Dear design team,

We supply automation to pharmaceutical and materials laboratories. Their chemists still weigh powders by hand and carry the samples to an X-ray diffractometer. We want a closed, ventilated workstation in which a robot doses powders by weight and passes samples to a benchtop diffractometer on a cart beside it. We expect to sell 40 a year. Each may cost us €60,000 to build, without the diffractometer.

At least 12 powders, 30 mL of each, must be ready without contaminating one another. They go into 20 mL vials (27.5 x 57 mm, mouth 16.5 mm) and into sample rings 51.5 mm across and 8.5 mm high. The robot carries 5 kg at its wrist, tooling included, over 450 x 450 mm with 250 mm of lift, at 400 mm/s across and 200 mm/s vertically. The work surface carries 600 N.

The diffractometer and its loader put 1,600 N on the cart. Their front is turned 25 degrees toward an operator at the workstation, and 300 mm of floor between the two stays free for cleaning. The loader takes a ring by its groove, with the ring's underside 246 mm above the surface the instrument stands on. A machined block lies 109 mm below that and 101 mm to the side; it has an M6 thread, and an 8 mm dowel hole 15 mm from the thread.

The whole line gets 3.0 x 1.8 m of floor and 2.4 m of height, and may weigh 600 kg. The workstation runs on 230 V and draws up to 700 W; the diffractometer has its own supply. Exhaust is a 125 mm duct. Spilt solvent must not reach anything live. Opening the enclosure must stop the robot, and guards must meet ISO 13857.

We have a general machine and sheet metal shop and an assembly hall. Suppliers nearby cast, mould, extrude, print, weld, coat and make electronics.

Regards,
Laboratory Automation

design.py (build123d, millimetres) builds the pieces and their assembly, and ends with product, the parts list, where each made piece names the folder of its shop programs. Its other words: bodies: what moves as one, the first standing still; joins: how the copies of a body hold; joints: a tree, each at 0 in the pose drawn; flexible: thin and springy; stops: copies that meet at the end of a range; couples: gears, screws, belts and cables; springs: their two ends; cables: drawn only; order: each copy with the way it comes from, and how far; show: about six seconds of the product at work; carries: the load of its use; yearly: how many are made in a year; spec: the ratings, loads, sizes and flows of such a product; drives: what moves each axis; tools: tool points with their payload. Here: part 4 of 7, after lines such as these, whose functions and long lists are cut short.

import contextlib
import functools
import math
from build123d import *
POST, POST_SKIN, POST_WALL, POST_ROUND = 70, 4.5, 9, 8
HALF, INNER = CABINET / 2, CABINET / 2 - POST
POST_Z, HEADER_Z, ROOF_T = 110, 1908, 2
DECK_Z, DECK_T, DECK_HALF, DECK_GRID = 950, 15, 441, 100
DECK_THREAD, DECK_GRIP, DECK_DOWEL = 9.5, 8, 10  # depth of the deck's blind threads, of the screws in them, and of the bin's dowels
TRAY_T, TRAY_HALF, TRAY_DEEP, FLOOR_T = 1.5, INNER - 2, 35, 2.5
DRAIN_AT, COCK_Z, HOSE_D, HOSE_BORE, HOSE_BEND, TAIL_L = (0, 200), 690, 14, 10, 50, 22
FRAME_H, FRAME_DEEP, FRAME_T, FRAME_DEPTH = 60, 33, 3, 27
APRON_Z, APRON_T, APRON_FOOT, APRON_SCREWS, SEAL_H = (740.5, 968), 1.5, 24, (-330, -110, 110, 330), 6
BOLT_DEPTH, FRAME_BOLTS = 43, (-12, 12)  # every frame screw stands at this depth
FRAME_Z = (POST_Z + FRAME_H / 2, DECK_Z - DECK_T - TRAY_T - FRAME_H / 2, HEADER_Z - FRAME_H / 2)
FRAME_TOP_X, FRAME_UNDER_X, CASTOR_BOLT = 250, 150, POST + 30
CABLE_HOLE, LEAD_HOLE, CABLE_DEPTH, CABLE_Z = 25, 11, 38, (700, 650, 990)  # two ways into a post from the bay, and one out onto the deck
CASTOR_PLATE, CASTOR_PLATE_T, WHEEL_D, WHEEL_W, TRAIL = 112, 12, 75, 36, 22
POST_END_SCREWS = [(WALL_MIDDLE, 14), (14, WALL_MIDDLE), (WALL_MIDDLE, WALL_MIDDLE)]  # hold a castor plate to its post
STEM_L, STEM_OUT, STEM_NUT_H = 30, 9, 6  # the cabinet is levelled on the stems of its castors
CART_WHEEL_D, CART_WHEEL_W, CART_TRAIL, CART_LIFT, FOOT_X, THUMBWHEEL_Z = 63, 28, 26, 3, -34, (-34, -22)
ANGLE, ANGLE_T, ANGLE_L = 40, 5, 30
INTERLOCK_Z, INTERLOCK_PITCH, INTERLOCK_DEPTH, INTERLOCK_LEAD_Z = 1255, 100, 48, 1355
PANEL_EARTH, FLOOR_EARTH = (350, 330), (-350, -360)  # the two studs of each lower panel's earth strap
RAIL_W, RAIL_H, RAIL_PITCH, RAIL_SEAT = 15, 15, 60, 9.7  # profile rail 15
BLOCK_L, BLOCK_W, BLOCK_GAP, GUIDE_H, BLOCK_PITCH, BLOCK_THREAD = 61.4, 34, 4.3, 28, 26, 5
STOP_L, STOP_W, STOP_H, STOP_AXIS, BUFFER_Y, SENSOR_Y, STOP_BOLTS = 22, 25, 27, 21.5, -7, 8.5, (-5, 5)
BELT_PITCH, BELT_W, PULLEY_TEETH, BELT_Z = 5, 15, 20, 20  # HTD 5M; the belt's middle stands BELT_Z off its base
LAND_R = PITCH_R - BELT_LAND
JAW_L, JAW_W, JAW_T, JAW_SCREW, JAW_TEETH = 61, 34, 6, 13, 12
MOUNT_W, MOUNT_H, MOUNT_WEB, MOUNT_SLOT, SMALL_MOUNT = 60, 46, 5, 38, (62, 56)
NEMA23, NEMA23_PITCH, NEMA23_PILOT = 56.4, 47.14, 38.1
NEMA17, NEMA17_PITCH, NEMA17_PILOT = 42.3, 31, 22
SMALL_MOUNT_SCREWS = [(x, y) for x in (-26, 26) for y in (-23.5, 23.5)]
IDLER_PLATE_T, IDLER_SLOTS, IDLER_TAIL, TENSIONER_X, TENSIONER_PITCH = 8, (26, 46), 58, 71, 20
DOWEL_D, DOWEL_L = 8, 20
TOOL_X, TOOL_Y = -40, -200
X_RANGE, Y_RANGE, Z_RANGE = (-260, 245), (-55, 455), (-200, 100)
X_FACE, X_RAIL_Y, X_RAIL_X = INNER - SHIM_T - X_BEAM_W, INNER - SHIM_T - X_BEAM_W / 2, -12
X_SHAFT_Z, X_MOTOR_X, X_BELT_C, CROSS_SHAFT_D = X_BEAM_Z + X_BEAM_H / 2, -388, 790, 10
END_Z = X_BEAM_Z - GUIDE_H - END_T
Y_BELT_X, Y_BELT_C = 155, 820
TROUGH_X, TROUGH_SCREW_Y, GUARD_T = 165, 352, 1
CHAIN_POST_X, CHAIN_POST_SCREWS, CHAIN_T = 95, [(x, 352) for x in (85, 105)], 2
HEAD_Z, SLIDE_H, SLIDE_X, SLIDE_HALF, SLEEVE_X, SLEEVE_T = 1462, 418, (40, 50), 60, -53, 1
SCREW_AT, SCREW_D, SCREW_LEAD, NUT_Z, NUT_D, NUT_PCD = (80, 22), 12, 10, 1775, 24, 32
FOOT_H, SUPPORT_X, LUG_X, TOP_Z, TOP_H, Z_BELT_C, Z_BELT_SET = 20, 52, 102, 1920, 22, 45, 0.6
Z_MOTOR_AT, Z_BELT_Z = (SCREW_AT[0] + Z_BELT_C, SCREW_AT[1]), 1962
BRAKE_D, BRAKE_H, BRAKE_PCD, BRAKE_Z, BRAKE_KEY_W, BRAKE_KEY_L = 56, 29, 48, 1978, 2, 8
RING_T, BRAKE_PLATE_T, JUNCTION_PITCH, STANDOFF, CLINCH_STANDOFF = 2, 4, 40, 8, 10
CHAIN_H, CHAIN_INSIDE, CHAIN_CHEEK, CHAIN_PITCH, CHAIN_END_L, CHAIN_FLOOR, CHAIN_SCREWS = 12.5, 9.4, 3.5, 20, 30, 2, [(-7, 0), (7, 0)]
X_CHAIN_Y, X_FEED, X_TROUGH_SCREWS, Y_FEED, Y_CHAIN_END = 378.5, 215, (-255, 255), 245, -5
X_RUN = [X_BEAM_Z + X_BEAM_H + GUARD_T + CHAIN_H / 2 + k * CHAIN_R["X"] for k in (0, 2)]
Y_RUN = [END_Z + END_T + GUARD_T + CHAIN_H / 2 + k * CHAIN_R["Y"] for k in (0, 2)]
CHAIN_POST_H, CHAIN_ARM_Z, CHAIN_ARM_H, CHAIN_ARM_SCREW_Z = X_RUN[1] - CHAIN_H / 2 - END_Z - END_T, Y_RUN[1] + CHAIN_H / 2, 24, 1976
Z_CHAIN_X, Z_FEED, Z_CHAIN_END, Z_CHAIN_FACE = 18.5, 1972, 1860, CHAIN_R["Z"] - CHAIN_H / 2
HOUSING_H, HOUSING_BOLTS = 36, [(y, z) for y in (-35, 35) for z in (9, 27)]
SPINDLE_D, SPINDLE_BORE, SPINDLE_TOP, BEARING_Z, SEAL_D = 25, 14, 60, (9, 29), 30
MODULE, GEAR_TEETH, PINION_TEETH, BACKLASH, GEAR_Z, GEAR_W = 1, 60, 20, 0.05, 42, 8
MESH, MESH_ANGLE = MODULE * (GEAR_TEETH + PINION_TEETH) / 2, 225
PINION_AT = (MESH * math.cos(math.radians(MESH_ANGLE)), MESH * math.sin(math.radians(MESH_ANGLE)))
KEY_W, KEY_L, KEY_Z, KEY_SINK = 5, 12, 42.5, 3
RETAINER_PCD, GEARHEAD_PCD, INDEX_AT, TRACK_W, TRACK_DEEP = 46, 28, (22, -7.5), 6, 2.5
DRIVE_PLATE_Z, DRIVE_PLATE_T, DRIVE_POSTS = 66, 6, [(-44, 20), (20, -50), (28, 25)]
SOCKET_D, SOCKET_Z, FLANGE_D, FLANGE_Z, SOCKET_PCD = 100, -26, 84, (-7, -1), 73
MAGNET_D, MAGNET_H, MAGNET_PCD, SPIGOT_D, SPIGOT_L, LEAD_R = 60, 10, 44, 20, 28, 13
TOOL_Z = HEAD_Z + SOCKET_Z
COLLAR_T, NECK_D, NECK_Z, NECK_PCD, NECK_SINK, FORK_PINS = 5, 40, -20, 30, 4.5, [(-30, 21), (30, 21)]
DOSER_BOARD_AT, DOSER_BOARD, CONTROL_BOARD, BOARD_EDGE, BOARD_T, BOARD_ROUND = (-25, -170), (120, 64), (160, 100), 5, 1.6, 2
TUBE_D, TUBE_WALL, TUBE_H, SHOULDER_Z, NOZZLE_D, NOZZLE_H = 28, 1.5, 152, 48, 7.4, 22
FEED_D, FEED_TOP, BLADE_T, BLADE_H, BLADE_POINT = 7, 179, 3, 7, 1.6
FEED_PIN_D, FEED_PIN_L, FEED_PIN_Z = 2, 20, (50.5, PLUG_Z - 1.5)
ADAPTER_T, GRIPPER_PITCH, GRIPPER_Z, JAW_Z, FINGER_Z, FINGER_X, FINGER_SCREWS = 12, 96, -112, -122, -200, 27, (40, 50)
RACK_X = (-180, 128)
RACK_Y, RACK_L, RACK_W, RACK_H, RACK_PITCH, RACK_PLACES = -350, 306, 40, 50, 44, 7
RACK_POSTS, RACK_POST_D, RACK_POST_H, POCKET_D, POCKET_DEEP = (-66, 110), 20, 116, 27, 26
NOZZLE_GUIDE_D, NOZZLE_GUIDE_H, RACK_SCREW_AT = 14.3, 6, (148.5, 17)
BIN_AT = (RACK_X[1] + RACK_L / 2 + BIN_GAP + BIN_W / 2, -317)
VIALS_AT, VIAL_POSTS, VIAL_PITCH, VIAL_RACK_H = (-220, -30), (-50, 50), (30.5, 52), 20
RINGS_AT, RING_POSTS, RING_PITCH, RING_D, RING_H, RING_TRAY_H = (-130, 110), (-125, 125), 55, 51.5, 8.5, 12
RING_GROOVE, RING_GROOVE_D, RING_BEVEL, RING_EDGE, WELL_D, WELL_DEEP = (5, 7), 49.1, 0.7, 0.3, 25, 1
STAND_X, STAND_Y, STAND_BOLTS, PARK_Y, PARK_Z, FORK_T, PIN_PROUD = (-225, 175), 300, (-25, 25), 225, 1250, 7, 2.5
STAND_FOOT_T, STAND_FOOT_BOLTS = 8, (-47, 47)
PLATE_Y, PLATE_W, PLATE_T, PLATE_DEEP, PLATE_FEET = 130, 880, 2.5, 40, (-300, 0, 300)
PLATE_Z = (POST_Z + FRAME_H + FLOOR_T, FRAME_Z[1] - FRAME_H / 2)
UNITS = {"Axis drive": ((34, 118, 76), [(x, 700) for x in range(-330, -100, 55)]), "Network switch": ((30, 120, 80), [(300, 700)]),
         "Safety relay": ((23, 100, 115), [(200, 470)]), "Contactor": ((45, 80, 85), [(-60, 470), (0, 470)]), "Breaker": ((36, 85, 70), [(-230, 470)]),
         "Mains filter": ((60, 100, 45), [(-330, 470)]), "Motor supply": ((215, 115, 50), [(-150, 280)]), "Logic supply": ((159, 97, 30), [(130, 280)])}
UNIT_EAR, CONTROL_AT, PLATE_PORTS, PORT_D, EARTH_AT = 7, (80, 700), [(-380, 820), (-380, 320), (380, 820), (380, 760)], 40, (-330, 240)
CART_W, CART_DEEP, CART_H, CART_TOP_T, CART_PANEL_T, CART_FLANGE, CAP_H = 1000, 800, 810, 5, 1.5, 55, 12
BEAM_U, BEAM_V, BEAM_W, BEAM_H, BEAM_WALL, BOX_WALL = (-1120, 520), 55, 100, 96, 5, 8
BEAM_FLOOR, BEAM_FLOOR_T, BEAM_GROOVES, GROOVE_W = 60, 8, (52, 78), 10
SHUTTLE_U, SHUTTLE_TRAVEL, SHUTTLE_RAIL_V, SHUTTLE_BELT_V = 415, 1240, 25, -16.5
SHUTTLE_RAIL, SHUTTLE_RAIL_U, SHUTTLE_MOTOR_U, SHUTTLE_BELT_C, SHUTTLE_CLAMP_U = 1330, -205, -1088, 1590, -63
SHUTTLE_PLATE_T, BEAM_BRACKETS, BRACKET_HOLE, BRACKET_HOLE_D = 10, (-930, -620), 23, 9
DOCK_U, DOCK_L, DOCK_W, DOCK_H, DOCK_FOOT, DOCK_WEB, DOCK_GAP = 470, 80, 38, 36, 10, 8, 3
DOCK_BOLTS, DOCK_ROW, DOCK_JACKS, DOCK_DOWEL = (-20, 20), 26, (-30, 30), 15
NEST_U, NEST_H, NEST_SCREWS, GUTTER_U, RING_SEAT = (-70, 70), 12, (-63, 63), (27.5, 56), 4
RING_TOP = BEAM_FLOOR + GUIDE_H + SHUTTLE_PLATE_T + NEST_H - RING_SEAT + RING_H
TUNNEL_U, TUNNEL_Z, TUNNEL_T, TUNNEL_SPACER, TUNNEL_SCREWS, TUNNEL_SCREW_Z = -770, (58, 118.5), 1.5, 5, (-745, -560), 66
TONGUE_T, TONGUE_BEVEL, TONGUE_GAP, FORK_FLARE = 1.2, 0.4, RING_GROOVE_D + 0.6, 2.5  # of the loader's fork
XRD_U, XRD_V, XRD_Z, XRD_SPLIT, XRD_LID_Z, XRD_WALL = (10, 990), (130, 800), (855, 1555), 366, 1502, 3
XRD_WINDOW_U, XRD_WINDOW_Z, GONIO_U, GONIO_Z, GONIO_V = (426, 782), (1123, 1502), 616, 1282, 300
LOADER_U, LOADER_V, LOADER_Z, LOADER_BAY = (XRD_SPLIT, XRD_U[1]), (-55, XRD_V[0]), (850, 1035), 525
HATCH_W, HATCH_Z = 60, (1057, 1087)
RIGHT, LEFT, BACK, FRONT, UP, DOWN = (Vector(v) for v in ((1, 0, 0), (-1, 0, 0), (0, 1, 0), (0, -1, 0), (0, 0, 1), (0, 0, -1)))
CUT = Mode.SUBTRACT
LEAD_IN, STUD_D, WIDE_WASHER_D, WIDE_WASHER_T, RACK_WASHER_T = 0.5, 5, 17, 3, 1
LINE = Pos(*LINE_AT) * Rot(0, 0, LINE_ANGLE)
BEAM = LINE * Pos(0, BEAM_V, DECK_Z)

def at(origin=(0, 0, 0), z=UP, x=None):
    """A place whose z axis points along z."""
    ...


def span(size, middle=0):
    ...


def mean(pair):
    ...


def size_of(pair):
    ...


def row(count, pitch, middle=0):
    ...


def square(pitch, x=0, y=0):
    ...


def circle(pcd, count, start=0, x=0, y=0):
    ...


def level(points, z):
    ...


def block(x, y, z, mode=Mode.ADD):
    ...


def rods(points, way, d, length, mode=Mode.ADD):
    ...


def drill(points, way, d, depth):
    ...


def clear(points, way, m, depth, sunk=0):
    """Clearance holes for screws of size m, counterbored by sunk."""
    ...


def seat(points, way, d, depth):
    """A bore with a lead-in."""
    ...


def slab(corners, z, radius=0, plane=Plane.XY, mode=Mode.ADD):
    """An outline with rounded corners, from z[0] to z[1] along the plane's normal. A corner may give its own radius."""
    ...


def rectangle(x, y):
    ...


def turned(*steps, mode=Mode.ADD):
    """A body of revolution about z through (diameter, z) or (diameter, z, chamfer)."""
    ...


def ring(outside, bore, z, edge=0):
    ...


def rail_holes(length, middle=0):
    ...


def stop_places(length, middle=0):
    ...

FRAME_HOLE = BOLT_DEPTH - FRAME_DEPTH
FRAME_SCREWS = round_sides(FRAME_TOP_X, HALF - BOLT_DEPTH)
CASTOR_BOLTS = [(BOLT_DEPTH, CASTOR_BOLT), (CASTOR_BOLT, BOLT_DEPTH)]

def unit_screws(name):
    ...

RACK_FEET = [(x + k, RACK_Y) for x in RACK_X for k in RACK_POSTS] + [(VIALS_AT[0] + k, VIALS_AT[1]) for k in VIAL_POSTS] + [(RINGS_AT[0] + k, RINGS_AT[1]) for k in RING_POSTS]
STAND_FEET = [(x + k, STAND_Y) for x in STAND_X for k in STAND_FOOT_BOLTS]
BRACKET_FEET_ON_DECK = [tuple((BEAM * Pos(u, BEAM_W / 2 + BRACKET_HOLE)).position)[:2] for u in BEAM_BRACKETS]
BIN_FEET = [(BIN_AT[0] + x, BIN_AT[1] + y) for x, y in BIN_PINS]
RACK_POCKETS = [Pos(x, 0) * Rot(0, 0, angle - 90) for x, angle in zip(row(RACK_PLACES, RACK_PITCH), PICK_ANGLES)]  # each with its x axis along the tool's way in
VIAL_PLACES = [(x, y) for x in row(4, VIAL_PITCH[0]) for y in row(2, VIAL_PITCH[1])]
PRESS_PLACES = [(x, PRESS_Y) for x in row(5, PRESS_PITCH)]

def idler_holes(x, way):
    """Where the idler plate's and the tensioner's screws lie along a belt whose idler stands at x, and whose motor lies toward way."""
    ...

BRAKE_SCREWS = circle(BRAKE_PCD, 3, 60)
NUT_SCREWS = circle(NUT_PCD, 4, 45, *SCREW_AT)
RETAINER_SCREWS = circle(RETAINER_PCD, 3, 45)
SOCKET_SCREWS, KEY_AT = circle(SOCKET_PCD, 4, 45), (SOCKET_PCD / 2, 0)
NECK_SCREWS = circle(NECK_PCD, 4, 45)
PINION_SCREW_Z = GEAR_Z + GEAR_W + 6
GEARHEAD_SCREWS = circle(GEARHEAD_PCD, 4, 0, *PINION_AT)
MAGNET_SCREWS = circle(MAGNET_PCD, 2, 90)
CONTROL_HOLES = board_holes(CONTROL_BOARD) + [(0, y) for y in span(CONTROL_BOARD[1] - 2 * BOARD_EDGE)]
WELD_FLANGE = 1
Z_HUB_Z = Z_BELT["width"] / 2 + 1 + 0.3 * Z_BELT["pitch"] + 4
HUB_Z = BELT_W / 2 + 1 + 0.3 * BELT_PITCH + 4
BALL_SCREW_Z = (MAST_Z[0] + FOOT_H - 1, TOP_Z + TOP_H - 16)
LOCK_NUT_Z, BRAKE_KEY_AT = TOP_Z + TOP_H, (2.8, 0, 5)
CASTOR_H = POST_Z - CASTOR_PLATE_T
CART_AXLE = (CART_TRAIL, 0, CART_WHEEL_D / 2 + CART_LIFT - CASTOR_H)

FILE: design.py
def make_unit(name):
    """A unit on the electrical plate, with two ears and two rows of terminals."""
    width, height, depth = UNITS[name][0]
    with BuildPart() as part:
        slab(rectangle(span(width), span(height)), (0, depth), 2)
        block(span(min(width - 4, 30)), span(height + 4 * UNIT_EAR), (0, 2))
        for y in span(height - 20):
            block(span(min(width - 6, 70)), span(12, y), (depth, depth + 9))
        clear([(0, y) for y in span(height + 2 * UNIT_EAR)], UP, 4, 2)
    return part.part


# The diffractometer with its loader, one bought instrument; heights are from the floor

def shell_box(u, v, z, radii=(3, 3, 3, 3), wall=XRD_WALL):
    for k, mode in ((0, Mode.ADD), (wall, CUT)):
        corners = rectangle((u[0] + k, u[1] - k), (v[0] + k, v[1] - k))
        slab([(*c, r - k) for c, r in zip(corners, radii)], (z[0] + k, z[1] - k), mode=mode)


def make_instrument_housing():
    front = XRD_V[0]
    with BuildPart() as part:
        shell_box(XRD_U, XRD_V, XRD_Z, (25, 3, 25, 25))
        block((XRD_WINDOW_U[0] - 30, XRD_U[1] - 30), (front, front + XRD_WALL), (LOADER_Z[1] + 20, XRD_Z[1] - 20), CUT)
        block((XRD_U[0] + 25, XRD_SPLIT), (front, front + 1), span(4, XRD_LID_Z), CUT)
    return part.part


def make_instrument_panel():
    with BuildPart() as part:
        for u, z in ((span(62, 162), (XRD_LID_Z + 5, XRD_Z[1] - 6)), (span(28, XRD_SPLIT - 20), (XRD_Z[1] - 22, XRD_Z[1] - 6))):
            slab(rectangle(u, z), (-XRD_V[0], 2 - XRD_V[0]), 3, Plane.XZ)
        block((162, XRD_SPLIT - 20), (XRD_V[0] - 1, XRD_V[0]), (XRD_Z[1] - 9, XRD_Z[1] - 6))
    return part.part


XRD_DOOR_V = XRD_V[0] - 14


def make_instrument_door():
    u, z = (XRD_SPLIT, XRD_U[1]), (LOADER_Z[1], XRD_Z[1])
    with BuildPart() as part:
        slab(rectangle(u, z), (-XRD_V[0], -XRD_DOOR_V), 6, Plane.XZ)
        block((u[0] + 4, u[1] - 4), (XRD_DOOR_V + XRD_WALL, XRD_V[0]), (z[0] + 4, z[1] - 4), CUT)
        block(XRD_WINDOW_U, (XRD_DOOR_V, XRD_V[0]), XRD_WINDOW_Z, CUT)
        block(span(HATCH_W, GONIO_U), (XRD_DOOR_V, XRD_V[0]), HATCH_Z, CUT)
    return part.part


def make_instrument_hatch():
    """The shutter behind the door's sample port; it is shut while the X-rays are on."""
    with BuildPart() as part:
        block(span(HATCH_W + 12, GONIO_U), (XRD_DOOR_V + XRD_WALL, XRD_DOOR_V + XRD_WALL + 3), span(size_of(HATCH_Z) + 12, mean(HATCH_Z)))
    return part.part


def make_instrument_window():
    with BuildPart() as part:
        block(span(size_of(XRD_WINDOW_U) + 20, mean(XRD_WINDOW_U)), (XRD_DOOR_V + XRD_WALL, XRD_DOOR_V + XRD_WALL + 4), span(size_of(XRD_WINDOW_Z) + 20, mean(XRD_WINDOW_Z)))
    return part.part


def make_instrument_handle():
    u, z = span(230, mean(XRD_WINDOW_U)), (XRD_WINDOW_Z[0] - 34, XRD_WINDOW_Z[0] + 8)
    with BuildPart() as part:
        slab([(u[0], XRD_DOOR_V, 0), (u[0], XRD_DOOR_V - 42, 12), (u[1], XRD_DOOR_V - 42, 12), (u[1], XRD_DOOR_V, 0)], z)
        slab(rectangle((u[0] + 16, u[1] - 16), (XRD_DOOR_V - 32, XRD_DOOR_V + 10)), z, 5, mode=CUT)
    return part.part


CHAMBER_BACK = GONIO_V + 110


def make_instrument_chamber():
    u, z = (XRD_WINDOW_U[0] - 50, XRD_U[1] - 10), (LOADER_Z[1] + 10, XRD_Z[1] - 10)
    with BuildPart() as part:
        block(u, (XRD_V[0] + XRD_WALL, CHAMBER_BACK + 1), z)
        block((u[0] + 1, u[1] - 1), (XRD_V[0], CHAMBER_BACK), (z[0] + 1, z[1] - 1), CUT)
    return part.part


def make_goniometer():
    """Seen from the front, with the sample on the z axis and z toward the window."""
    back = GONIO_V - CHAMBER_BACK
    with BuildPart() as part:
        turned((0, back), (300, back), (300, -40, 4), (270, -40), (270, back + 10), (99.9, back + 10), (99.9, -5), (90, -5), (90, back + 10), (0, back + 10))
        for x in (-95, 95):  # a stepper and worm for each circle
            block(span(46, x), (-205, -130), (back, back + 46))
        drill(level(circle(281, 12, 15), -40), DOWN, 6, 4)
    return part.part


def make_sample_stage():
    """With the track that leads in from the hatch, and the lift that raises a ring from it."""
    floor = LOADER_Z[1] + 11 - GONIO_Z
    with BuildPart() as part:
        block(span(HATCH_W), (floor, HATCH_Z[0] - GONIO_Z), (30, GONIO_V - XRD_V[0] - XRD_WALL))
        rods([(0, HATCH_Z[0] - GONIO_Z, 65)], BACK, 40, GONIO_Z - HATCH_Z[0] - 138)
        slab(rectangle(span(94), (-138, -69)), (5, 115), 6)
        block(span(30), (-80, -20), (-5, 40))
        rods([(0, -69, 65)], BACK, 66, 62)
        rods([(0, -7, 65)], BACK, RING_D, 7)
    return part.part


def make_scatter_screen():
    """Its drive hangs from the chamber's roof, over the sample."""
    with BuildPart() as part:
        slab(rectangle((-96, 28), (105, 195)), (112, 160), 6)
        block(span(30, -10), (195, XRD_Z[1] - 11 - GONIO_Z), (120, 150))
        block(span(26, -4), (62, 105), (118, 150))
        block(span(3, -4), (8, 62), (112, 150))
    return part.part


def make_tube_arm():
    with BuildPart() as part:
        ring(150, 100, (-30, -12))
        block((-150, -60), span(50), (-30, -12))
        block((-150, -110), span(50), (-12, 20))
        with Locations(Location((-125, 6, 62), 18)):
            Box(120, 76, 84)
            with Locations((70, 4, 0)):
                Box(36, 40, 56)
    return part.part


def make_detector_arm():
    with BuildPart() as part:
        ring(200, 100, (-60, -42))
        block((90, 128), span(40), (-60, -42))
        block((100, 128), span(40), (-42, 20))
        with Locations(Location((118, 0, 62), -60)):
            Box(92, 78, 84)
            with Locations((0, -12, 42)):
                Box(40, 8, 4, mode=CUT)
    return part.part


def make_instrument_foot():
    with BuildPart() as part:
        turned((0, 0), (48, 0, 2), (48, 22), (30, 28), (30, XRD_Z[0] - CART_H), (0, XRD_Z[0] - CART_H))
    return part.part


DOCK_AT = (DOCK_U, BEAM_V - BEAM_W / 2 - DOCK_ROW, DECK_Z - DOCK_GAP)
LOADER_DISPLAY_U = (843, 975)


def make_loader():
    """The shuttle's beam ends in the bay at its left, on a machined docking block in the bay's floor."""
    bay_v, floor, w = (LOADER_V[0] + 12, BEAM_V + BEAM_W / 2 + 7), DOCK_AT[2], XRD_WALL
    with BuildPart() as part:
        shell_box(LOADER_U, LOADER_V, LOADER_Z, (10, 10, 3, 3))
        block((LOADER_U[0] + w, LOADER_BAY + w), (bay_v[0] - w, bay_v[1] + w), (floor - w, LOADER_Z[1]))
        block((LOADER_U[0], LOADER_BAY), bay_v, (floor, LOADER_Z[1]), CUT)
        block(span(DOCK_L, DOCK_U), span(24, DOCK_AT[1]), (floor - 20, floor))
        drill([DOCK_AT], DOWN, 6, 16)
        seat([Vector(DOCK_AT) + RIGHT * DOCK_DOWEL], DOWN, DOWEL_D + 0.04, 12)
    return part.part


def make_loader_deck():
    """The track, with a slide at its right end and the pusher that faces the hatch."""
    u, top = (LOADER_BAY + 4, LOADER_DISPLAY_U[0] - 20), LOADER_Z[1]
    with BuildPart() as part:
        slab(rectangle(u, (LOADER_V[0] + 8, XRD_DOOR_V - 6)), (top, top + 4), 5)
        drill([(x, LOADER_V[0] + 48, top + 4) for x in row(5, RING_PITCH, mean(u))], DOWN, RING_D + 0.5, 3)
        for v in span(44, BEAM_V + SHUTTLE_RAIL_V):
            block(u, span(8, v), (top + 4, top + 20))
        for x in (GONIO_U, u[1] - 18):
            block(span(36, x), span(60, BEAM_V + SHUTTLE_RAIL_V - 2), (top + 4, top + 32))
    return part.part


def make_loader_fork():
    """Reaches over the bay. Each ring runs into its flared mouth, and onto its bevelled tongue by the groove; it lifts the ring off the nest and carries it along the track to the hatch."""
    v, (low, high) = BEAM_V + SHUTTLE_RAIL_V, span(TONGUE_T, DECK_Z + RING_TOP - RING_H + mean(RING_GROOVE))
    tip, slide, top, r, b = SHUTTLE_U - 26, LOADER_BAY + 44, low + 6, TONGUE_GAP / 2, TONGUE_BEVEL
    wall = [(r + b, low), (r, low + b), (r, high - b), (r + b, high), (RING_D / 2 + 1, high), (RING_D / 2 + 1, top)]
    with BuildPart() as part:
        slab(rectangle((tip, slide), span(RING_D + 16, v)), (low, top), 2)
        block((LOADER_BAY + 8, slide), span(RING_D, v), (LOADER_Z[1] + 20, low))
        for u, flare in ((tip, FORK_FLARE), (tip + 14, 0), (SHUTTLE_U, 0)):
            with BuildSketch(Plane.YZ.offset(u)):
                Polygon(*[(v + side * (y + flare), z) for side in (1, -1) for y, z in wall[::side]], align=None)
        loft(ruled=True, mode=CUT)
        with BuildSketch(Plane.YZ.offset(SHUTTLE_U)):
            Polygon((v, low), *[(v + y, z) for y, z in wall], (v, top), align=None)
        revolve(axis=Axis((SHUTTLE_U, v, 0), DOWN), revolution_arc=180, mode=CUT)
    return part.part


def make_loader_display():
    top, front = LOADER_Z[1], LOADER_V[0] + 10
    with BuildPart() as part:
        slab([(front, top), (front + 110, top), (front + 110, top + 44), (front + 95, top + 44), (front, top + 5)], LOADER_DISPLAY_U, plane=Plane.YZ)
        rods([(LOADER_DISPLAY_U[1], front + 88, top + 22)], RIGHT, 26, 26)
    return part.part


# Where each copy stands, on which body, and how it gets there. The functions below go through the assembly in its order.
# Set screws, both ring nuts, and all screws of the gantry and the shuttle go in with medium threadlocker, which is not listed as a join
# Bearings, seal, keys, dowels and clinch parts that are joined by "press" are drawn at their nominal sizes; the grip lies in their tolerances

PLACES, BODIES, JOINS, STEPS, SCREWS = {}, {"frame": []}, [], [[]], {}
SCREW_NAMES = {"ISO4762": "Cap screw", "ISO7380": "Button screw", "ISO10642": "Countersunk screw", "ISO4026": "Set screw"}
CAP, BUTTON, SUNK, SET = SCREW_NAMES
HERE = Location()
SIDES = {"front": Rot(0, 0, 0), "left": Rot(0, 0, -90), "rear": Rot(0, 0, 180), "right": Rot(0, 0, 90)}
GANTRY = Pos(TOOL_X, TOOL_Y, 0)
HEAD, TOOL = GANTRY * Pos(0, 0, HEAD_Z), GANTRY * Pos(0, 0, TOOL_Z)
PARKED = Pos(STAND_X[0], PARK_Y, PARK_Z)
GONIO = LINE * at((GONIO_U, GONIO_V, GONIO_Z), FRONT)
X_DRIVE, X_IDLER = at((X_MOTOR_X, X_FACE, X_SHAFT_Z), FRONT), at((X_MOTOR_X, -X_FACE, X_SHAFT_Z), BACK)
Y_DRIVE = at((TOOL_X + Y_BELT_X, Y_BELT_C / 2, END_Z), DOWN, FRONT)
SHUTTLE_DRIVE = BEAM * Pos(SHUTTLE_MOTOR_U, SHUTTLE_BELT_V, BEAM_FLOOR)
LAMP = at((0, BOLT_DEPTH - HALF, HEADER_Z - FRAME_H), DOWN)
SHUTTLE_GUIDE = BEAM * Pos(SHUTTLE_RAIL_U, SHUTTLE_RAIL_V, BEAM_FLOOR)
POST_X, CHAIN_X = TOOL_X + CHAIN_POST_X, TOOL_X + TROUGH_X
CHAIN_ENDS = {"X": [at((x, X_CHAIN_Y, z - CHAIN_H / 2)) for x, z in zip((X_FEED, POST_X), X_RUN)],  # the fixed end, then the moving one
              "Y": [at((CHAIN_X, Y_FEED, Y_RUN[0] - CHAIN_H / 2), UP, BACK), at((CHAIN_X, TOOL_Y + Y_CHAIN_END, CHAIN_ARM_Z), DOWN, BACK)],
              "Z": [GANTRY * at((Z_CHAIN_X, -Z_CHAIN_FACE, Z_FEED), FRONT, UP), GANTRY * at((Z_CHAIN_X, Z_CHAIN_FACE, Z_CHAIN_END), BACK, UP)]}
X_BEND = POST_X - CHAIN_END_L / 2 + X_RANGE[0] / 2 - 2  # the middle of each chain's bend, which rolls half as far as its axis
Y_BEND = TOOL_Y + Y_CHAIN_END - CHAIN_END_L / 2 + Y_RANGE[0] / 2 - 2
Z_BEND = Z_CHAIN_END - CHAIN_END_L / 2 + Z_RANGE[0] / 2 - 2
STRANDS = {"X": X_FEED + POST_X - 2 * X_BEND, "Y": Y_FEED + TOOL_Y + Y_CHAIN_END - 2 * Y_BEND, "Z": Z_FEED + Z_CHAIN_END - 2 * Z_BEND}


def point(frame, p=(0, 0, 0)):
    return [round(v, 3) for v in (frame * Pos(p)).position]


def direction(frame, way=UP):
    return [round(v, 6) for v in (frame * Pos(way)).position - frame.position]


def moves(frame, *legs):
    return {"path": [direction(frame, leg) for leg in legs]}


def copy(body, piece, place):
    PLACES.setdefault(piece, []).append(place)
    BODIES.setdefault(body, []).append(name := f"{piece}-{len(PLACES[piece])}")
    return name


def put(names, frame=HERE, way=None, travel=0, **how):
    """One step; the copies come from way, as seen in frame."""
    STEPS[-1].append({"put": list(names), **({"from": direction(frame, way), "travel": travel} if way else {}), **how})
    return names


def fit(body, piece, place, way=None, travel=0, **how):
    return put([copy(body, piece, place)], place, way, travel, **how)[0]


def fit_all(body, piece, places, way=None, travel=0):
    return put([copy(body, piece, place) for place in places], places[0], way, travel)


def unit(place, parts, way=None, travel=0):
    """The parts of one bought unit, each (body, piece), go in together."""
    return put([copy(body, piece, place) for body, piece in parts], place, way, travel)


@contextlib.contextmanager
def group(name, frame=HERE, way=None, travel=0, **how):
    STEPS.append([])
    yield
    STEPS[-2].append({"group": name, "steps": STEPS.pop()})
    put(["@" + name], frame, way, travel, **how)


def screws(body, standard, m, length, frame, points, way, *then, **how):
    """Screws whose heads bear at the points, driven along way; then are the further moves that lead out from there."""
    SCREWS[piece := f"{SCREW_NAMES[standard]} M{m}x{length}"] = (standard, m, length)
    names = [copy(body, piece, frame * at(p, -way)) for p in points]
    return put(names, **moves(frame, -way * (length + 5), *then), **how) if then else put(names, frame, -way, length + 5, **how)


def screws_on_washers(length, frame, points):
    """M6 screws that bear on wide washers."""
    fit_all("frame", "Wide washer", [frame * Pos(p) for p in points], UP, 20)
    screws("frame", CAP, 6, length, frame * Pos(0, 0, WIDE_WASHER_T), points, DOWN)


def join(a, b, how):
    JOINS.append([a, b, how])


def bush(body, piece, place, wall):
    join(fit(body, piece, place, UP, 20), wall, "snap")


def bearing(size, inner, outer, place, way, travel=30):
    return unit(place, [(inner, f"Bearing {size} inner ring"), (outer, f"Bearing {size} outer ring")], way, travel)


def press_in(body, piece, places, sheet, way=UP, travel=8):
    JOINS.extend([name, sheet, "press"] for name in fit_all(body, piece, places, way, travel))


def clinch_nuts(m, frame, points, way, sheet):
    """Their bodies stand toward way, on the far side from the screws."""
    press_in("frame", f"Clinch nut M{m}", [frame * at(p, way) for p in points], sheet)


def earth_point(body, frame, sheet, t=0):
    """A lug under a serrated washer and a nut. The stud is pressed through galvanised sheet of thickness t, or welded onto stainless."""
    if t:
        press_in(body, "Clinch stud", [frame * Pos(0, 0, -t)], sheet, DOWN, 15)
    else:
        join(fit(body, "Weld stud", frame, UP, 15), sheet, "weld")
    for piece, z in (("Earth lug", 0), ("Toothed washer", 0.8), ("Nut M5", 1.4)):
        fit(body, piece, frame * Pos(0, 0, z + (0 if t else WELD_FLANGE)), UP, 15)


def board(body, piece, frame, holes, sheet=None, t=0):
    """A board on standoffs, which are screwed into a plate or pressed through a sheet of thickness t; frame lies on the face that carries them."""
    places, height = [frame * Pos(*p, -t) for p in holes], CLINCH_STANDOFF - t if sheet else STANDOFF
    if sheet:
        press_in(body, "Clinch standoff", places, sheet, DOWN, 12)
    else:
        fit_all(body, "Standoff", places, UP, 12)
    name = fit(body, piece, frame * Pos(0, 0, height), UP, 10)
    screws(body, BUTTON, 3, 6, frame, level(holes, height + BOARD_T), DOWN)
    return name


def guide(body, moving, piece, length, frame, blocks, switches=()):
    """A rail with its blocks on frame's x axis, and its end stops if switches says which of them has a home switch. It is aligned with a dial gauge as its screws are tightened.
    The blocks are slid aside for the screws that they cover."""
    _, *riders = put([copy(body, piece, frame)] + [copy(moving, piece.replace("rail", "block"), frame * Pos(x, 0)) for x in blocks], frame, UP, 35)
    covered = [x for x in rail_holes(length) if any(abs(x - b) < BLOCK_L / 2 + 4 for b in blocks)]
    screws(body, CAP, 4, 20, frame, [(x, 0, RAIL_SEAT) for x in rail_holes(length) if x not in covered], DOWN)
    shift = -math.copysign(max(blocks) - min(blocks) + BLOCK_L + 10, sum(blocks))
    screws(body, CAP, 4, 20, frame, [(x, 0, RAIL_SEAT) for x in covered], DOWN, aside={name: direction(frame, RIGHT * shift) for name in riders})
    for x, turn, switch, k in zip(stop_places(length), (180, 0), switches, (0, -1)):
        place = frame * Pos(x, 0) * Rot(0, 0, turn)
        if switch:  # it trips the switch some 5 mm before the block meets the buffer
            join(fit(moving, "Home magnet", frame * Pos(blocks[k], 0) * Rot(0, 0, turn) * at((BLOCK_L / 2, SENSOR_Y, STOP_AXIS), RIGHT), UP, 10), riders[k], "glue")
        with group(f"end stop {len(PLACES.get('End stop', [])) + 1}", place, UP, 35):
            fit(body, "End stop", place)
            fit(body, "Buffer", place * at((-STOP_L / 2, BUFFER_Y, STOP_AXIS), LEFT), UP, 15)
            if switch:
                fit(body, "Home switch", place * at((-STOP_L / 2, SENSOR_Y, STOP_AXIS), LEFT), DOWN, 30)
                fit(body, "Switch nut", place * at((STOP_L / 2, SENSOR_Y, STOP_AXIS), RIGHT), UP, 25)
        screws(body, CAP, 4, 30, place, [(bolt, 0, STOP_H - 5) for bolt in STOP_BOLTS], DOWN)


def pulley(body, piece, place, flat, length, way=DOWN, hub=HUB_Z):
    name = fit(body, piece, place, way, 60)
    screws(body, SET, 4, length, place, [(flat + length, 0, hub)], LEFT)
    return name


def belt_motor(body, rotor, motor, frame, plate, length):
    """A 57 mm motor with its pulley and outer bearing, on a mount and a plate that stand on frame."""
    fit(body, plate, frame, UP, 50)
    fit(body, "Motor mount", frame, UP, 50)
    with group(f"{motor} with pulley", frame, UP, 50):
        shaft = unit(frame * at((0, 0, MOUNT_H), DOWN), [(body, motor), (rotor, motor + " shaft")])[1]
        pulley(rotor, "Motor pulley", frame * Pos(0, 0, BELT_Z), 3.5, 8)
        join(bearing("608", rotor, body, frame * Pos(0, 0, 1.5), DOWN, 15)[0], shaft, "glue")  # retaining compound: no pressing force goes through the motor's own bearings
    screws(body, CAP, 5, length, frame, level(square(NEMA23_PITCH), MOUNT_H + 5), DOWN, UP * 140)


def tensioner(body, name, frame):
    with group(name + " tensioner", frame, UP, 20):
        fit(body, "Tensioner", frame * Pos(TENSIONER_X, 0))
        screws(body, SET, 4, 20, frame, [(IDLER_TAIL + 20, 0, IDLER_PLATE_T / 2)], LEFT)
    screws(body, SUNK, 4, 16, frame, level(idler_holes(0, 1)[1], IDLER_PLATE_T), DOWN)


def idler(body, wheel, frame):
    """An idler on its sliding plate, with the tensioner; the belt runs toward frame's x."""
    middle, plate = frame * Pos(0, 0, BELT_Z), idler_holes(0, 1)[0]
    with group(wheel + " on its plate", frame, UP, 40):
        fit(body, "Idler plate", frame)
        fit(body, "Idler axle", middle, UP, 10)
        with group(wheel + " with bearings", frame, UP, 25):
            name = fit(wheel, "Idler", middle)
            for z in (-7, 0):
                join(bearing("608", body, wheel, middle * Pos(0, 0, z), UP)[1], name, "press")
        fit(body, "Washer M5", middle * Pos(0, 0, 7), UP, 10)
        screws(body, CAP, 5, 25, middle, [(0, 0, 8)], DOWN)
    screws(body, CAP, 5, 16, frame, level(plate, IDLER_PLATE_T), DOWN)
    tensioner(body, wheel, frame)
    return name

def jaw(body, place):
    name = fit(body, "Belt jaw", place, UP, 10)
    screws(body, CAP, 4, 14, place, [(0, y, JAW_T) for y in span(2 * JAW_SCREW)], DOWN)
    return name


def chain_nuts(body, place, sheet, t=CHAIN_T):
    press_in(body, "Clinch nut M3", [place * at((*p, -t), DOWN) for p in CHAIN_SCREWS], sheet)


def chain_end(body, axis, k):
    fit(body, axis + " chain end", place := CHAIN_ENDS[axis][k], UP, 15)
    screws(body, SUNK, 3, 8, place, level(CHAIN_SCREWS, CHAIN_FLOOR), DOWN)


def container(body, screw, place):
    tube = fit(body, "Container", place)
    with group(f"feed screw {len(PLACES['Container'])}", place, UP, FEED_TOP):
        feed = fit(screw, "Feed screw", place)
        join(fit(screw, "Feed scraper", place, RIGHT, 10), feed, "weld")
        pins = fit_all(screw, "Feed pin", [place * at((0, -FEED_PIN_L / 2, z), BACK) for z in FEED_PIN_Z], DOWN, FEED_PIN_L)
        JOINS.extend([pin, feed, "press"] for pin in pins)
    join(cap := fit(body, "Container cap", place, UP, 40), tube, "snap")
    return tube, cap, pins[0]


def spigot(body, frame):
    with group(f"spigot {len(PLACES.get('Spigot', [])) + 1}", frame, UP, 15):
        name = fit(body, "Spigot", frame)
        join(fit(body, "Contact pad", frame * Pos(0, 0, SPIGOT_L - 3), UP, 10), name, "glue")
    screws(body, CAP, 4, 25, frame, level(NECK_SCREWS, -NECK_SINK), DOWN)
    return name


def on_side(side, depth, z=0):
    """Where a folded panel lies: its outer face at that depth."""
    return side * at((0, depth - HALF, z), BACK, LEFT)


def rail_screws(place, *then):
    for way in (LEFT, RIGHT):
        screws("frame", CAP, 6, 12, place, [way * (INNER - FRAME_T) + Vector(0, y, FRAME_HOLE) for y in FRAME_BOLTS], way, *then)


def rail_with_nuts(place, top=True, under=False, web=False):
    rail = fit("frame", "Frame rail", place)
    for wanted, x, way in ((top, FRAME_TOP_X, FRONT), (under, FRAME_UNDER_X, BACK)):
        if wanted:
            clinch_nuts(6, place, [(u, way.Y * (FRAME_T - FRAME_H / 2), FRAME_HOLE) for u in span(2 * x)], way, rail)
    if web:
        clinch_nuts(4, place, [(x, 0, FRAME_T) for x in APRON_SCREWS], UP, rail)


def frame_rail(side, z, *then, **nuts):
    with group(f"rail {len(PLACES.get('Frame rail', [])) + 1}", place := on_side(side, FRAME_DEPTH, z), DOWN, 70):
        rail_with_nuts(place, **nuts)
    rail_screws(place, *then)


def castor_plate(corner, flange_t, turn, *then):
    """Under the post that stands at corner; gives the castor's place."""
    plate = corner * Pos(0, 0, POST_Z - CASTOR_PLATE_T)
    fit("frame", "Castor plate", plate, DOWN, 20)
    screws("frame", CAP, 5, 25, plate, level(POST_END_SCREWS, 0), UP)
    screws("frame", CAP, 6, 12, corner, level(CASTOR_BOLTS, POST_Z + flange_t), DOWN, *then)
    return plate * Pos(POST / 2, POST / 2) * Rot(0, 0, turn)


def cabinet_castor(place):
    with group(f"castor {len(PLACES['Castor plate'])}", HERE, DOWN, STEM_L):
        put([copy("frame", "Cabinet castor", place), copy("frame", "Cabinet wheel", place * at((TRAIL, 0, WHEEL_D / 2 - CASTOR_H), BACK))])
        fit("frame", "Castor nut", place * Pos(0, 0, -STEM_NUT_H), UP, STEM_L)


def cart_castor(place):
    parts = {"Cart castor": HERE, "Cart wheel": at(CART_AXLE, BACK), "Cart foot": Pos(FOOT_X, 0, -CASTOR_H), "Cart thumbwheel": Pos(FOOT_X, 0)}
    put([copy("frame", piece, place * where) for piece, where in parts.items()], HERE, DOWN, 20)


def build_base():
    posts = put([copy("frame", "Stop post" if name == "right" else "Post", side * Pos(-HALF, -HALF, POST_Z)) for name, side in SIDES.items()])
    for side, post in zip(SIDES.values(), posts[-1:] + posts):
        for piece, depth, z in [("Post bush", CABLE_DEPTH, z) for z in CABLE_Z] + [("Lead bush", INTERLOCK_DEPTH, INTERLOCK_LEAD_Z)]:
            bush("frame", piece, side * at((INNER, depth - HALF, z), LEFT), post)
    for side in SIDES.values():
        frame_rail(side, FRAME_Z[0])
    for side, turn in zip(SIDES.values(), (-50, 200, 140, 220)):
        cabinet_castor(castor_plate(side * Pos(-HALF, -HALF), FRAME_T, turn))
    with group("floor", HERE, UP, 1800):
        floor = fit("frame", "Floor", place := Pos(0, 0, PLATE_Z[0] - FLOOR_T))
        clinch_nuts(6, place, [(x, FRAME_UNDER_X) for x in PLATE_FEET], DOWN, floor)
        for side in SIDES.values():
            earth_point("frame", side * at((*FLOOR_EARTH, PLATE_Z[0]), UP, FRONT), floor, FLOOR_T)
    screws("frame", BUTTON, 6, 10, HERE, level(FRAME_SCREWS, PLATE_Z[0]), DOWN)
    face = lambda x, z: at((x, PLATE_Y, z), FRONT)
    with group("electrical plate", HERE, UP, 1800):
        plate = fit("frame", "Electrical plate", at((0, PLATE_Y, PLATE_Z[0]), BACK, LEFT))
        for port in PLATE_PORTS:
            bush("frame", "Port bush", face(*port), plate)
        clinch_nuts(4, face(0, 0), level([p for name in UNITS for p in unit_screws(name)], -PLATE_T), DOWN, plate)
        for name, (_, places) in UNITS.items():
            fit_all("frame", name, [face(*p) for p in places], UP, 20)
            screws("frame", BUTTON, 4, 8, face(0, 0), level(unit_screws(name), 2), DOWN)
        board("frame", "Control board", face(*CONTROL_AT), CONTROL_HOLES, plate, PLATE_T)
        earth_point("frame", face(*EARTH_AT), plate, PLATE_T)
    screws("frame", BUTTON, 6, 10, HERE, [(x, FRAME_UNDER_X, PLATE_Z[0] + PLATE_T) for x in PLATE_FEET], DOWN)
    for name, side in SIDES.items():
        frame_rail(side, FRAME_Z[1], UP * 40, BACK * 1200, under=name in ("left", "right"), web=True)
    for side in (LEFT, RIGHT):
        screws("frame", BUTTON, 6, 10, HERE, [side * (HALF - BOLT_DEPTH) + Vector(0, FRAME_UNDER_X, PLATE_Z[1] - PLATE_T)], UP, BACK * 60, side * 100)


def build_deck():
    under, top = DECK_Z - DECK_T, DECK_Z + RACK_POST_H
    with group("spill tray", HERE, UP, 1100):
        pan_name, corner = fit("frame", "Spill tray", Pos(0, 0, under - TRAY_DEEP)), TRAY_HALF - 2 * TRAY_T
        for side in SIDES.values():
            join(fit("frame", "Corner weld", side * Pos(corner, corner, under - TRAY_DEEP), UP, TRAY_DEEP + 5), pan_name, "weld")
        join(fit("frame", "Drain nipple", Pos(*DRAIN_AT, under - TRAY_DEEP), DOWN, 10), pan_name, "weld")
    with group("deck", HERE, UP, 1100):
        deck = fit("frame", "Deck", Pos(0, 0, under))
        press_in("frame", "Frame dowel", [Pos(*p, DECK_Z - DECK_DOWEL) for p in BIN_FEET], deck, UP, DOWEL_L)
    screws("frame", SUNK, 6, 25, HERE, level(FRAME_SCREWS, DECK_Z), DOWN)  # their heads are bedded in the deck's sealant
    screws("frame", SET, 6, 20, HERE, level(RACK_FEET, DECK_Z - DECK_GRIP + 20), DOWN)  # the rack posts are screwed onto these studs from above
    fit_all("frame", "Rack post", [Pos(*p, DECK_Z) for p in RACK_FEET], UP, 20)
    for k, x in enumerate(STAND_X):
        with group(f"tool stand {k + 1}", HERE, UP, 20):
            fit("frame", "Stand foot", place := Pos(x, STAND_Y, DECK_Z))
            fit("frame", "Tool stand", place * Pos(0, 0, STAND_FOOT_T), UP, 20)
            screws("frame", SUNK, 6, 22, place, [(bolt, 0, 0) for bolt in STAND_BOLTS], UP)
    screws("frame", CAP, 6, STAND_FOOT_T + DECK_GRIP, HERE, level(STAND_FEET, DECK_Z + STAND_FOOT_T), DOWN)
    racks = fit_all("frame", "Container rack", [Pos(x, RACK_Y, top) for x in RACK_X], UP, 20)
    joint_screw = at((RACK_X[0] + RACK_SCREW_AT[0], RACK_Y - RACK_W / 2, top + RACK_SCREW_AT[1]), FRONT)  # its washer lines up the two racks
    fit("frame", "Rack washer", joint_screw, UP, 10)
    fit("frame", "Rack screw", joint_screw * Pos(0, 0, RACK_WASHER_T), UP, 17)
    screws("frame", CAP, 6, 50, HERE, level(RACK_FEET[:4], top + RACK_H - 12), DOWN)
    vials = fit("frame", "Vial rack", Pos(*VIALS_AT, top), UP, 20)
    screws_on_washers(20, HERE, level(RACK_FEET[4:6], top + VIAL_RACK_H - 12))
    tray = fit("frame", "Ring tray", Pos(*RINGS_AT, top), UP, 20)
    screws("frame", SUNK, 6, 25, HERE, level(RACK_FEET[6:], top + RING_TRAY_H), DOWN)
    for k, x in enumerate(STAND_X):
        with group(f"fork {k + 1}", HERE, UP, 20):
            fork = fit("frame", "Tool fork", place := Pos(x, PARK_Y, PARK_Z - COLLAR_T - FORK_T))
            press_in("frame", "Fork pin", [place * at((*p, FORK_T + PIN_PROUD), DOWN) for p in FORK_PINS], fork, DOWN)
    screws("frame", CAP, 6, 20, HERE, [(x + bolt, STAND_Y, PARK_Z - COLLAR_T) for x in STAND_X for bolt in STAND_BOLTS], DOWN)
    join(fit("frame", "Waste bin", Pos(*BIN_AT, DECK_Z), UP, 20), deck, "rests")
    for rack, middle in zip(racks, RACK_X):
        for pocket in RACK_POCKETS:
            with group(f"container {len(PLACES.get('Container', [])) + 1}", HERE, UP, 90):
                tube, _, stirrer = container("frame", "frame", Pos(middle, RACK_Y, top + RACK_H - POCKET_DEEP - SHOULDER_Z) * pocket)
            JOINS.extend([[tube, rack, "rests"], [stirrer, tube, "rests"]])
    JOINS.extend([name, vials, "rests"] for name in fit_all("frame", "Vial", [Pos(*VIALS_AT) * Pos(*p, top + 5) for p in VIAL_PLACES], UP, 30))
    JOINS.extend([name, tray, "rests"] for name in fit_all("frame", "Sample ring", [Pos(*RINGS_AT) * Pos(x, 0, top + RING_TRAY_H - RING_SEAT) for x in row(4, RING_PITCH)], UP, 15))
    JOINS.extend([name, tray, "rests"] for name in fit_all("frame", "Sample press", [Pos(*RINGS_AT) * Pos(*p, top + RING_TRAY_H - RING_SEAT) for p in PRESS_PLACES], UP, 15))
    with group("gripper", **moves(HERE, UP * (PIN_PROUD + 0.5), FRONT * 60)):
        fit("frame", "Gripper adapter", PARKED)
        join(spigot("frame", PARKED), "Tool fork-1", "rests")
        jaws = {"right jaw": PARKED, "left jaw": PARKED * Rot(0, 0, 180)}
        put([copy("frame", "Gripper", PARKED), copy("gripper pinion", "Gripper pinion", PARKED)] + [copy(body, "Gripper jaw", place) for body, place in jaws.items()], HERE, DOWN, 20)
        screws("frame", CAP, 5, 20, PARKED, [(x, 0, NECK_Z) for x in span(GRIPPER_PITCH)], DOWN)
        for body, place in jaws.items():
            fit(body, "Finger", place, DOWN, 20)
            screws(body, CAP, 3, 14, place, [(x, 5.5, JAW_Z - 8) for x in FINGER_SCREWS], UP)


def beam_bracket(u):
    place = BEAM * at((u, BEAM_W / 2, 0), RIGHT, BACK)
    fit("frame", "Beam bracket", place, RIGHT, 20)
    screws_on_washers(16, place * at((ANGLE_T, BRACKET_HOLE, 0), RIGHT), [(0, 0, 0)])


def guard_over_trough(piece, places, z):
    fit("frame", piece, BEAM * at((0, 0, TUNNEL_Z[1]), DOWN), DOWN, 70)
    fit_all("frame", "Tunnel spacer", [BEAM * at((u, BEAM_W / 2, z), BACK) for u in places], BACK, 25)
    for way, length, off in ((BACK, 6, 0), (FRONT, 12, TUNNEL_SPACER)):
        screws("frame", BUTTON, 4, length, BEAM, [(u, -way.Y * (BEAM_W / 2 + off + TUNNEL_T), z) for u in places], way)


def build_shuttle():
    carriage = SHUTTLE_GUIDE * Pos(SHUTTLE_U - SHUTTLE_RAIL_U, 0, GUIDE_H)
    with group("shuttle", HERE, UP, 1000):
        beam = fit("frame", "Shuttle beam", BEAM)
        join(fit("frame", "Beam dam", BEAM, LEFT, 10), beam, "glue")
        guide("frame", "shuttle", "Shuttle rail", SHUTTLE_RAIL, SHUTTLE_GUIDE, [SHUTTLE_U - SHUTTLE_RAIL_U], (True, True))
        with group("shuttle drive", HERE, UP, 60):
            fit("frame", "Shuttle motor mount", SHUTTLE_DRIVE)
            shaft = unit(SHUTTLE_DRIVE * at((0, 0, MOUNT_H), DOWN), [("frame", "Shuttle motor"), ("shuttle motor", "Shuttle motor shaft")], DOWN, 50)[1]
            screws("frame", CAP, 3, 10, SHUTTLE_DRIVE, level(square(NEMA17_PITCH), MOUNT_H - MOUNT_WEB), UP)
            pulley("shuttle motor", "Shuttle pulley", SHUTTLE_DRIVE * Pos(0, 0, BELT_Z), 2, 10)
            join(bearing("625", "shuttle motor", "frame", SHUTTLE_DRIVE * Pos(0, 0, 1.5), DOWN, 15)[0], shaft, "glue")  # retaining compound
            fit("frame", "Shuttle bearing plate", SHUTTLE_DRIVE, DOWN, 15)
        screws("frame", CAP, 4, 55, SHUTTLE_DRIVE, level(SMALL_MOUNT_SCREWS, MOUNT_H), DOWN)
        idler("frame", "shuttle idler", SHUTTLE_DRIVE * Pos(SHUTTLE_BELT_C, 0) * Rot(0, 0, 180))
        with group("shuttle carriage", HERE, UP, 50):
            fit("shuttle", "Shuttle carriage", carriage)
            jaw("shuttle", SHUTTLE_DRIVE * at((SHUTTLE_U + SHUTTLE_CLAMP_U - SHUTTLE_MOTOR_U, LAND_R, BELT_Z), FRONT))
        screws("shuttle", SUNK, 4, 14, carriage, level(square(BLOCK_PITCH), SHUTTLE_PLATE_T), DOWN)
        fit("frame", "Shuttle belt", SHUTTLE_DRIVE * Pos(0, 0, BELT_Z), in_place="wound")
        nest = fit("shuttle", "Nest", carriage * Pos(0, 0, SHUTTLE_PLATE_T), UP, 20)
        screws("shuttle", SUNK, 4, 20, carriage, [(x, 0, SHUTTLE_PLATE_T + NEST_H) for x in NEST_SCREWS], DOWN)
        join(fit("shuttle", "Sample ring", carriage * Pos(0, 0, SHUTTLE_PLATE_T + NEST_H - RING_SEAT), UP, 15), nest, "rests")
        guard_over_trough("Shuttle tunnel", TUNNEL_SCREWS, TUNNEL_SCREW_Z)
        for u in BEAM_BRACKETS:
            beam_bracket(u)
    screws_on_washers(16, HERE, level(BRACKET_FEET_ON_DECK, DECK_Z + ANGLE_T))


def build_head():
    """The spindle in its housing, with gears, motor and tool socket."""
    housing = fit("slide", "Spindle housing", HEAD)
    join(fit("slide", "Lip seal", HEAD, DOWN, 15), housing, "press")
    bearing("6805", "tool", "slide", HEAD * Pos(0, 0, BEARING_Z[0]), UP, 35)
    fit("slide", "Bearing spacer", HEAD, UP, 30)
    fit("tool", "Spindle sleeve", HEAD, UP, 30)
    bearing("6805", "tool", "slide", HEAD * Pos(0, 0, BEARING_Z[1]), UP, 15)
    spindle = fit("tool", "Spindle", HEAD, DOWN, 70)
    join(fit("tool", "Key", HEAD * at((SPINDLE_D / 2 - KEY_SINK, 0, KEY_Z), RIGHT, UP), UP, 60), spindle, "press")
    fit("slide", "Spindle retainer", HEAD * Pos(0, 0, HOUSING_H), UP, 30)
    screws("slide", BUTTON, 3, 8, HEAD, level(RETAINER_SCREWS, HOUSING_H + RING_T), DOWN)
    fit("tool", "Spindle gear", HEAD, UP, 30)
    fit("tool", "Spindle nut", HEAD * Pos(0, 0, GEAR_Z + GEAR_W), UP, 15)
    fit_all("slide", "Pillar", [HEAD * Pos(*p, HOUSING_H) for p in DRIVE_POSTS], UP, 35)
    axis = HEAD * Pos(*PINION_AT) * Rot(0, 0, MESH_ANGLE + 180)  # a tooth faces a gap of the gear
    with group("rotary drive", HERE, UP, 40):
        plate = fit("slide", "Drive plate", HEAD * Pos(0, 0, DRIVE_PLATE_Z))
        put([copy("slide", "Rotary motor", HEAD * at((*PINION_AT, DRIVE_PLATE_Z + DRIVE_PLATE_T), DOWN)), copy("pinion", "Rotary motor shaft", axis * at((0, 0, DRIVE_PLATE_Z + DRIVE_PLATE_T), DOWN))], HERE, UP, 35)
        screws("slide", CAP, 3, 10, HEAD, level(GEARHEAD_SCREWS, DRIVE_PLATE_Z), UP)
        fit("pinion", "Pinion", axis, DOWN, 30)
        screws("pinion", SET, 4, 5, axis, [(8.5, 0, PINION_SCREW_Z)], LEFT)
        fit("slide", "Proximity switch", HEAD * at((*INDEX_AT, GEAR_Z + GEAR_W + 1), DOWN), DOWN, 30)
        fit("slide", "Switch nut", HEAD * Pos(*INDEX_AT, DRIVE_PLATE_Z + DRIVE_PLATE_T), UP, 25)
        bush("slide", "Drive plate bush", HEAD * Pos(0, 0, DRIVE_PLATE_Z + DRIVE_PLATE_T), plate)
    screws("slide", CAP, 4, 45, HEAD, level(DRIVE_POSTS, DRIVE_PLATE_Z + DRIVE_PLATE_T), DOWN)
    join(fit("tool", "Contact block", HEAD, DOWN, 20), spindle, "glue")
    with group("tool socket", HERE, DOWN, 20):
        socket = fit("tool", "Tool socket", TOOL)
        fit("tool", "Tool magnet", TOOL, DOWN, 15)
        screws("tool", SUNK, 4, 16, TOOL, level(MAGNET_SCREWS, FLANGE_Z[0] - SOCKET_Z), DOWN)
        join(fit("tool", "Dowel", TOOL * Pos(*KEY_AT, -4), DOWN, 20), socket, "press")
    screws("tool", CAP, 4, 20, TOOL, level(SOCKET_SCREWS, 5), UP)


def build_ball_screw():
    """The screw hangs in its head, with nut, motor, belt and brake."""
    axis, motor, top = GANTRY * Pos(*SCREW_AT), GANTRY * Pos(*Z_MOTOR_AT), TOP_Z + TOP_H
    head = fit("carriage", "Screw head", GANTRY * Pos(0, 0, TOP_Z))
    for z in (16, 8):
        bearing("6000", "Z screw", "carriage", axis * Pos(0, 0, top - z), UP)
    join(fit("carriage", "Screw buffer", axis * Pos(0, 0, TOP_Z - 10), DOWN, 15), head, "glue")
    with group("ball screw with nut block", HERE, DOWN, 85):
        put([copy("Z screw", "Ball screw", axis * Pos(0, 0, BALL_SCREW_Z[1])), copy("slide", "Ball nut", axis * Pos(0, 0, NUT_Z))])
        fit("slide", "Nut block", GANTRY * Pos(0, 0, NUT_Z), UP, 240)
        screws("slide", CAP, 4, 20, GANTRY, level(NUT_SCREWS, NUT_Z - 10), UP)
    fit("Z screw", "Screw nut", axis * Pos(0, 0, LOCK_NUT_Z), UP, 60)
    fit("carriage", "Screw retainer", axis * Pos(0, 0, top), UP, 60)
    unit(motor * Pos(0, 0, top - MOUNT_WEB), [("carriage", "Z motor"), ("Z motor", "Z motor shaft")], DOWN, 35)
    fit_all("carriage", "Washer M3", [motor * Pos(*p, top) for p in square(NEMA17_PITCH)], UP, 10)
    screws("carriage", CAP, 3, 10, motor, level(square(NEMA17_PITCH), top + 0.5), DOWN)
    pulley("Z motor", "Z motor pulley", motor * at((0, 0, Z_BELT_Z), DOWN), 2, 5, hub=Z_HUB_Z)
    pulley("Z screw", "Z screw pulley", axis * at((0, 0, Z_BELT_Z), DOWN), 3.5, 4, hub=Z_HUB_Z)
    fit("carriage", "Z belt", axis * Pos(0, 0, Z_BELT_Z), in_place="wound")
    fit_all("carriage", "Pillar", [axis * Pos(*p, top + RING_T) for p in BRAKE_SCREWS], UP, 35)
    fit("carriage", "Brake plate", axis * Pos(0, 0, BRAKE_Z - BRAKE_PLATE_T), UP, 30)
    join(fit("Z screw", "Brake key", axis * Pos(0, 0, BRAKE_Z) * at(BRAKE_KEY_AT, RIGHT, UP), UP, 30), "Ball screw-1", "press")
    unit(axis * Pos(0, 0, BRAKE_Z), [("carriage", "Brake"), ("Z screw", "Brake disc")], UP, 25)
    screws("carriage", CAP, 3, 70, axis, level(BRAKE_SCREWS, BRAKE_Z + BRAKE_H), DOWN)
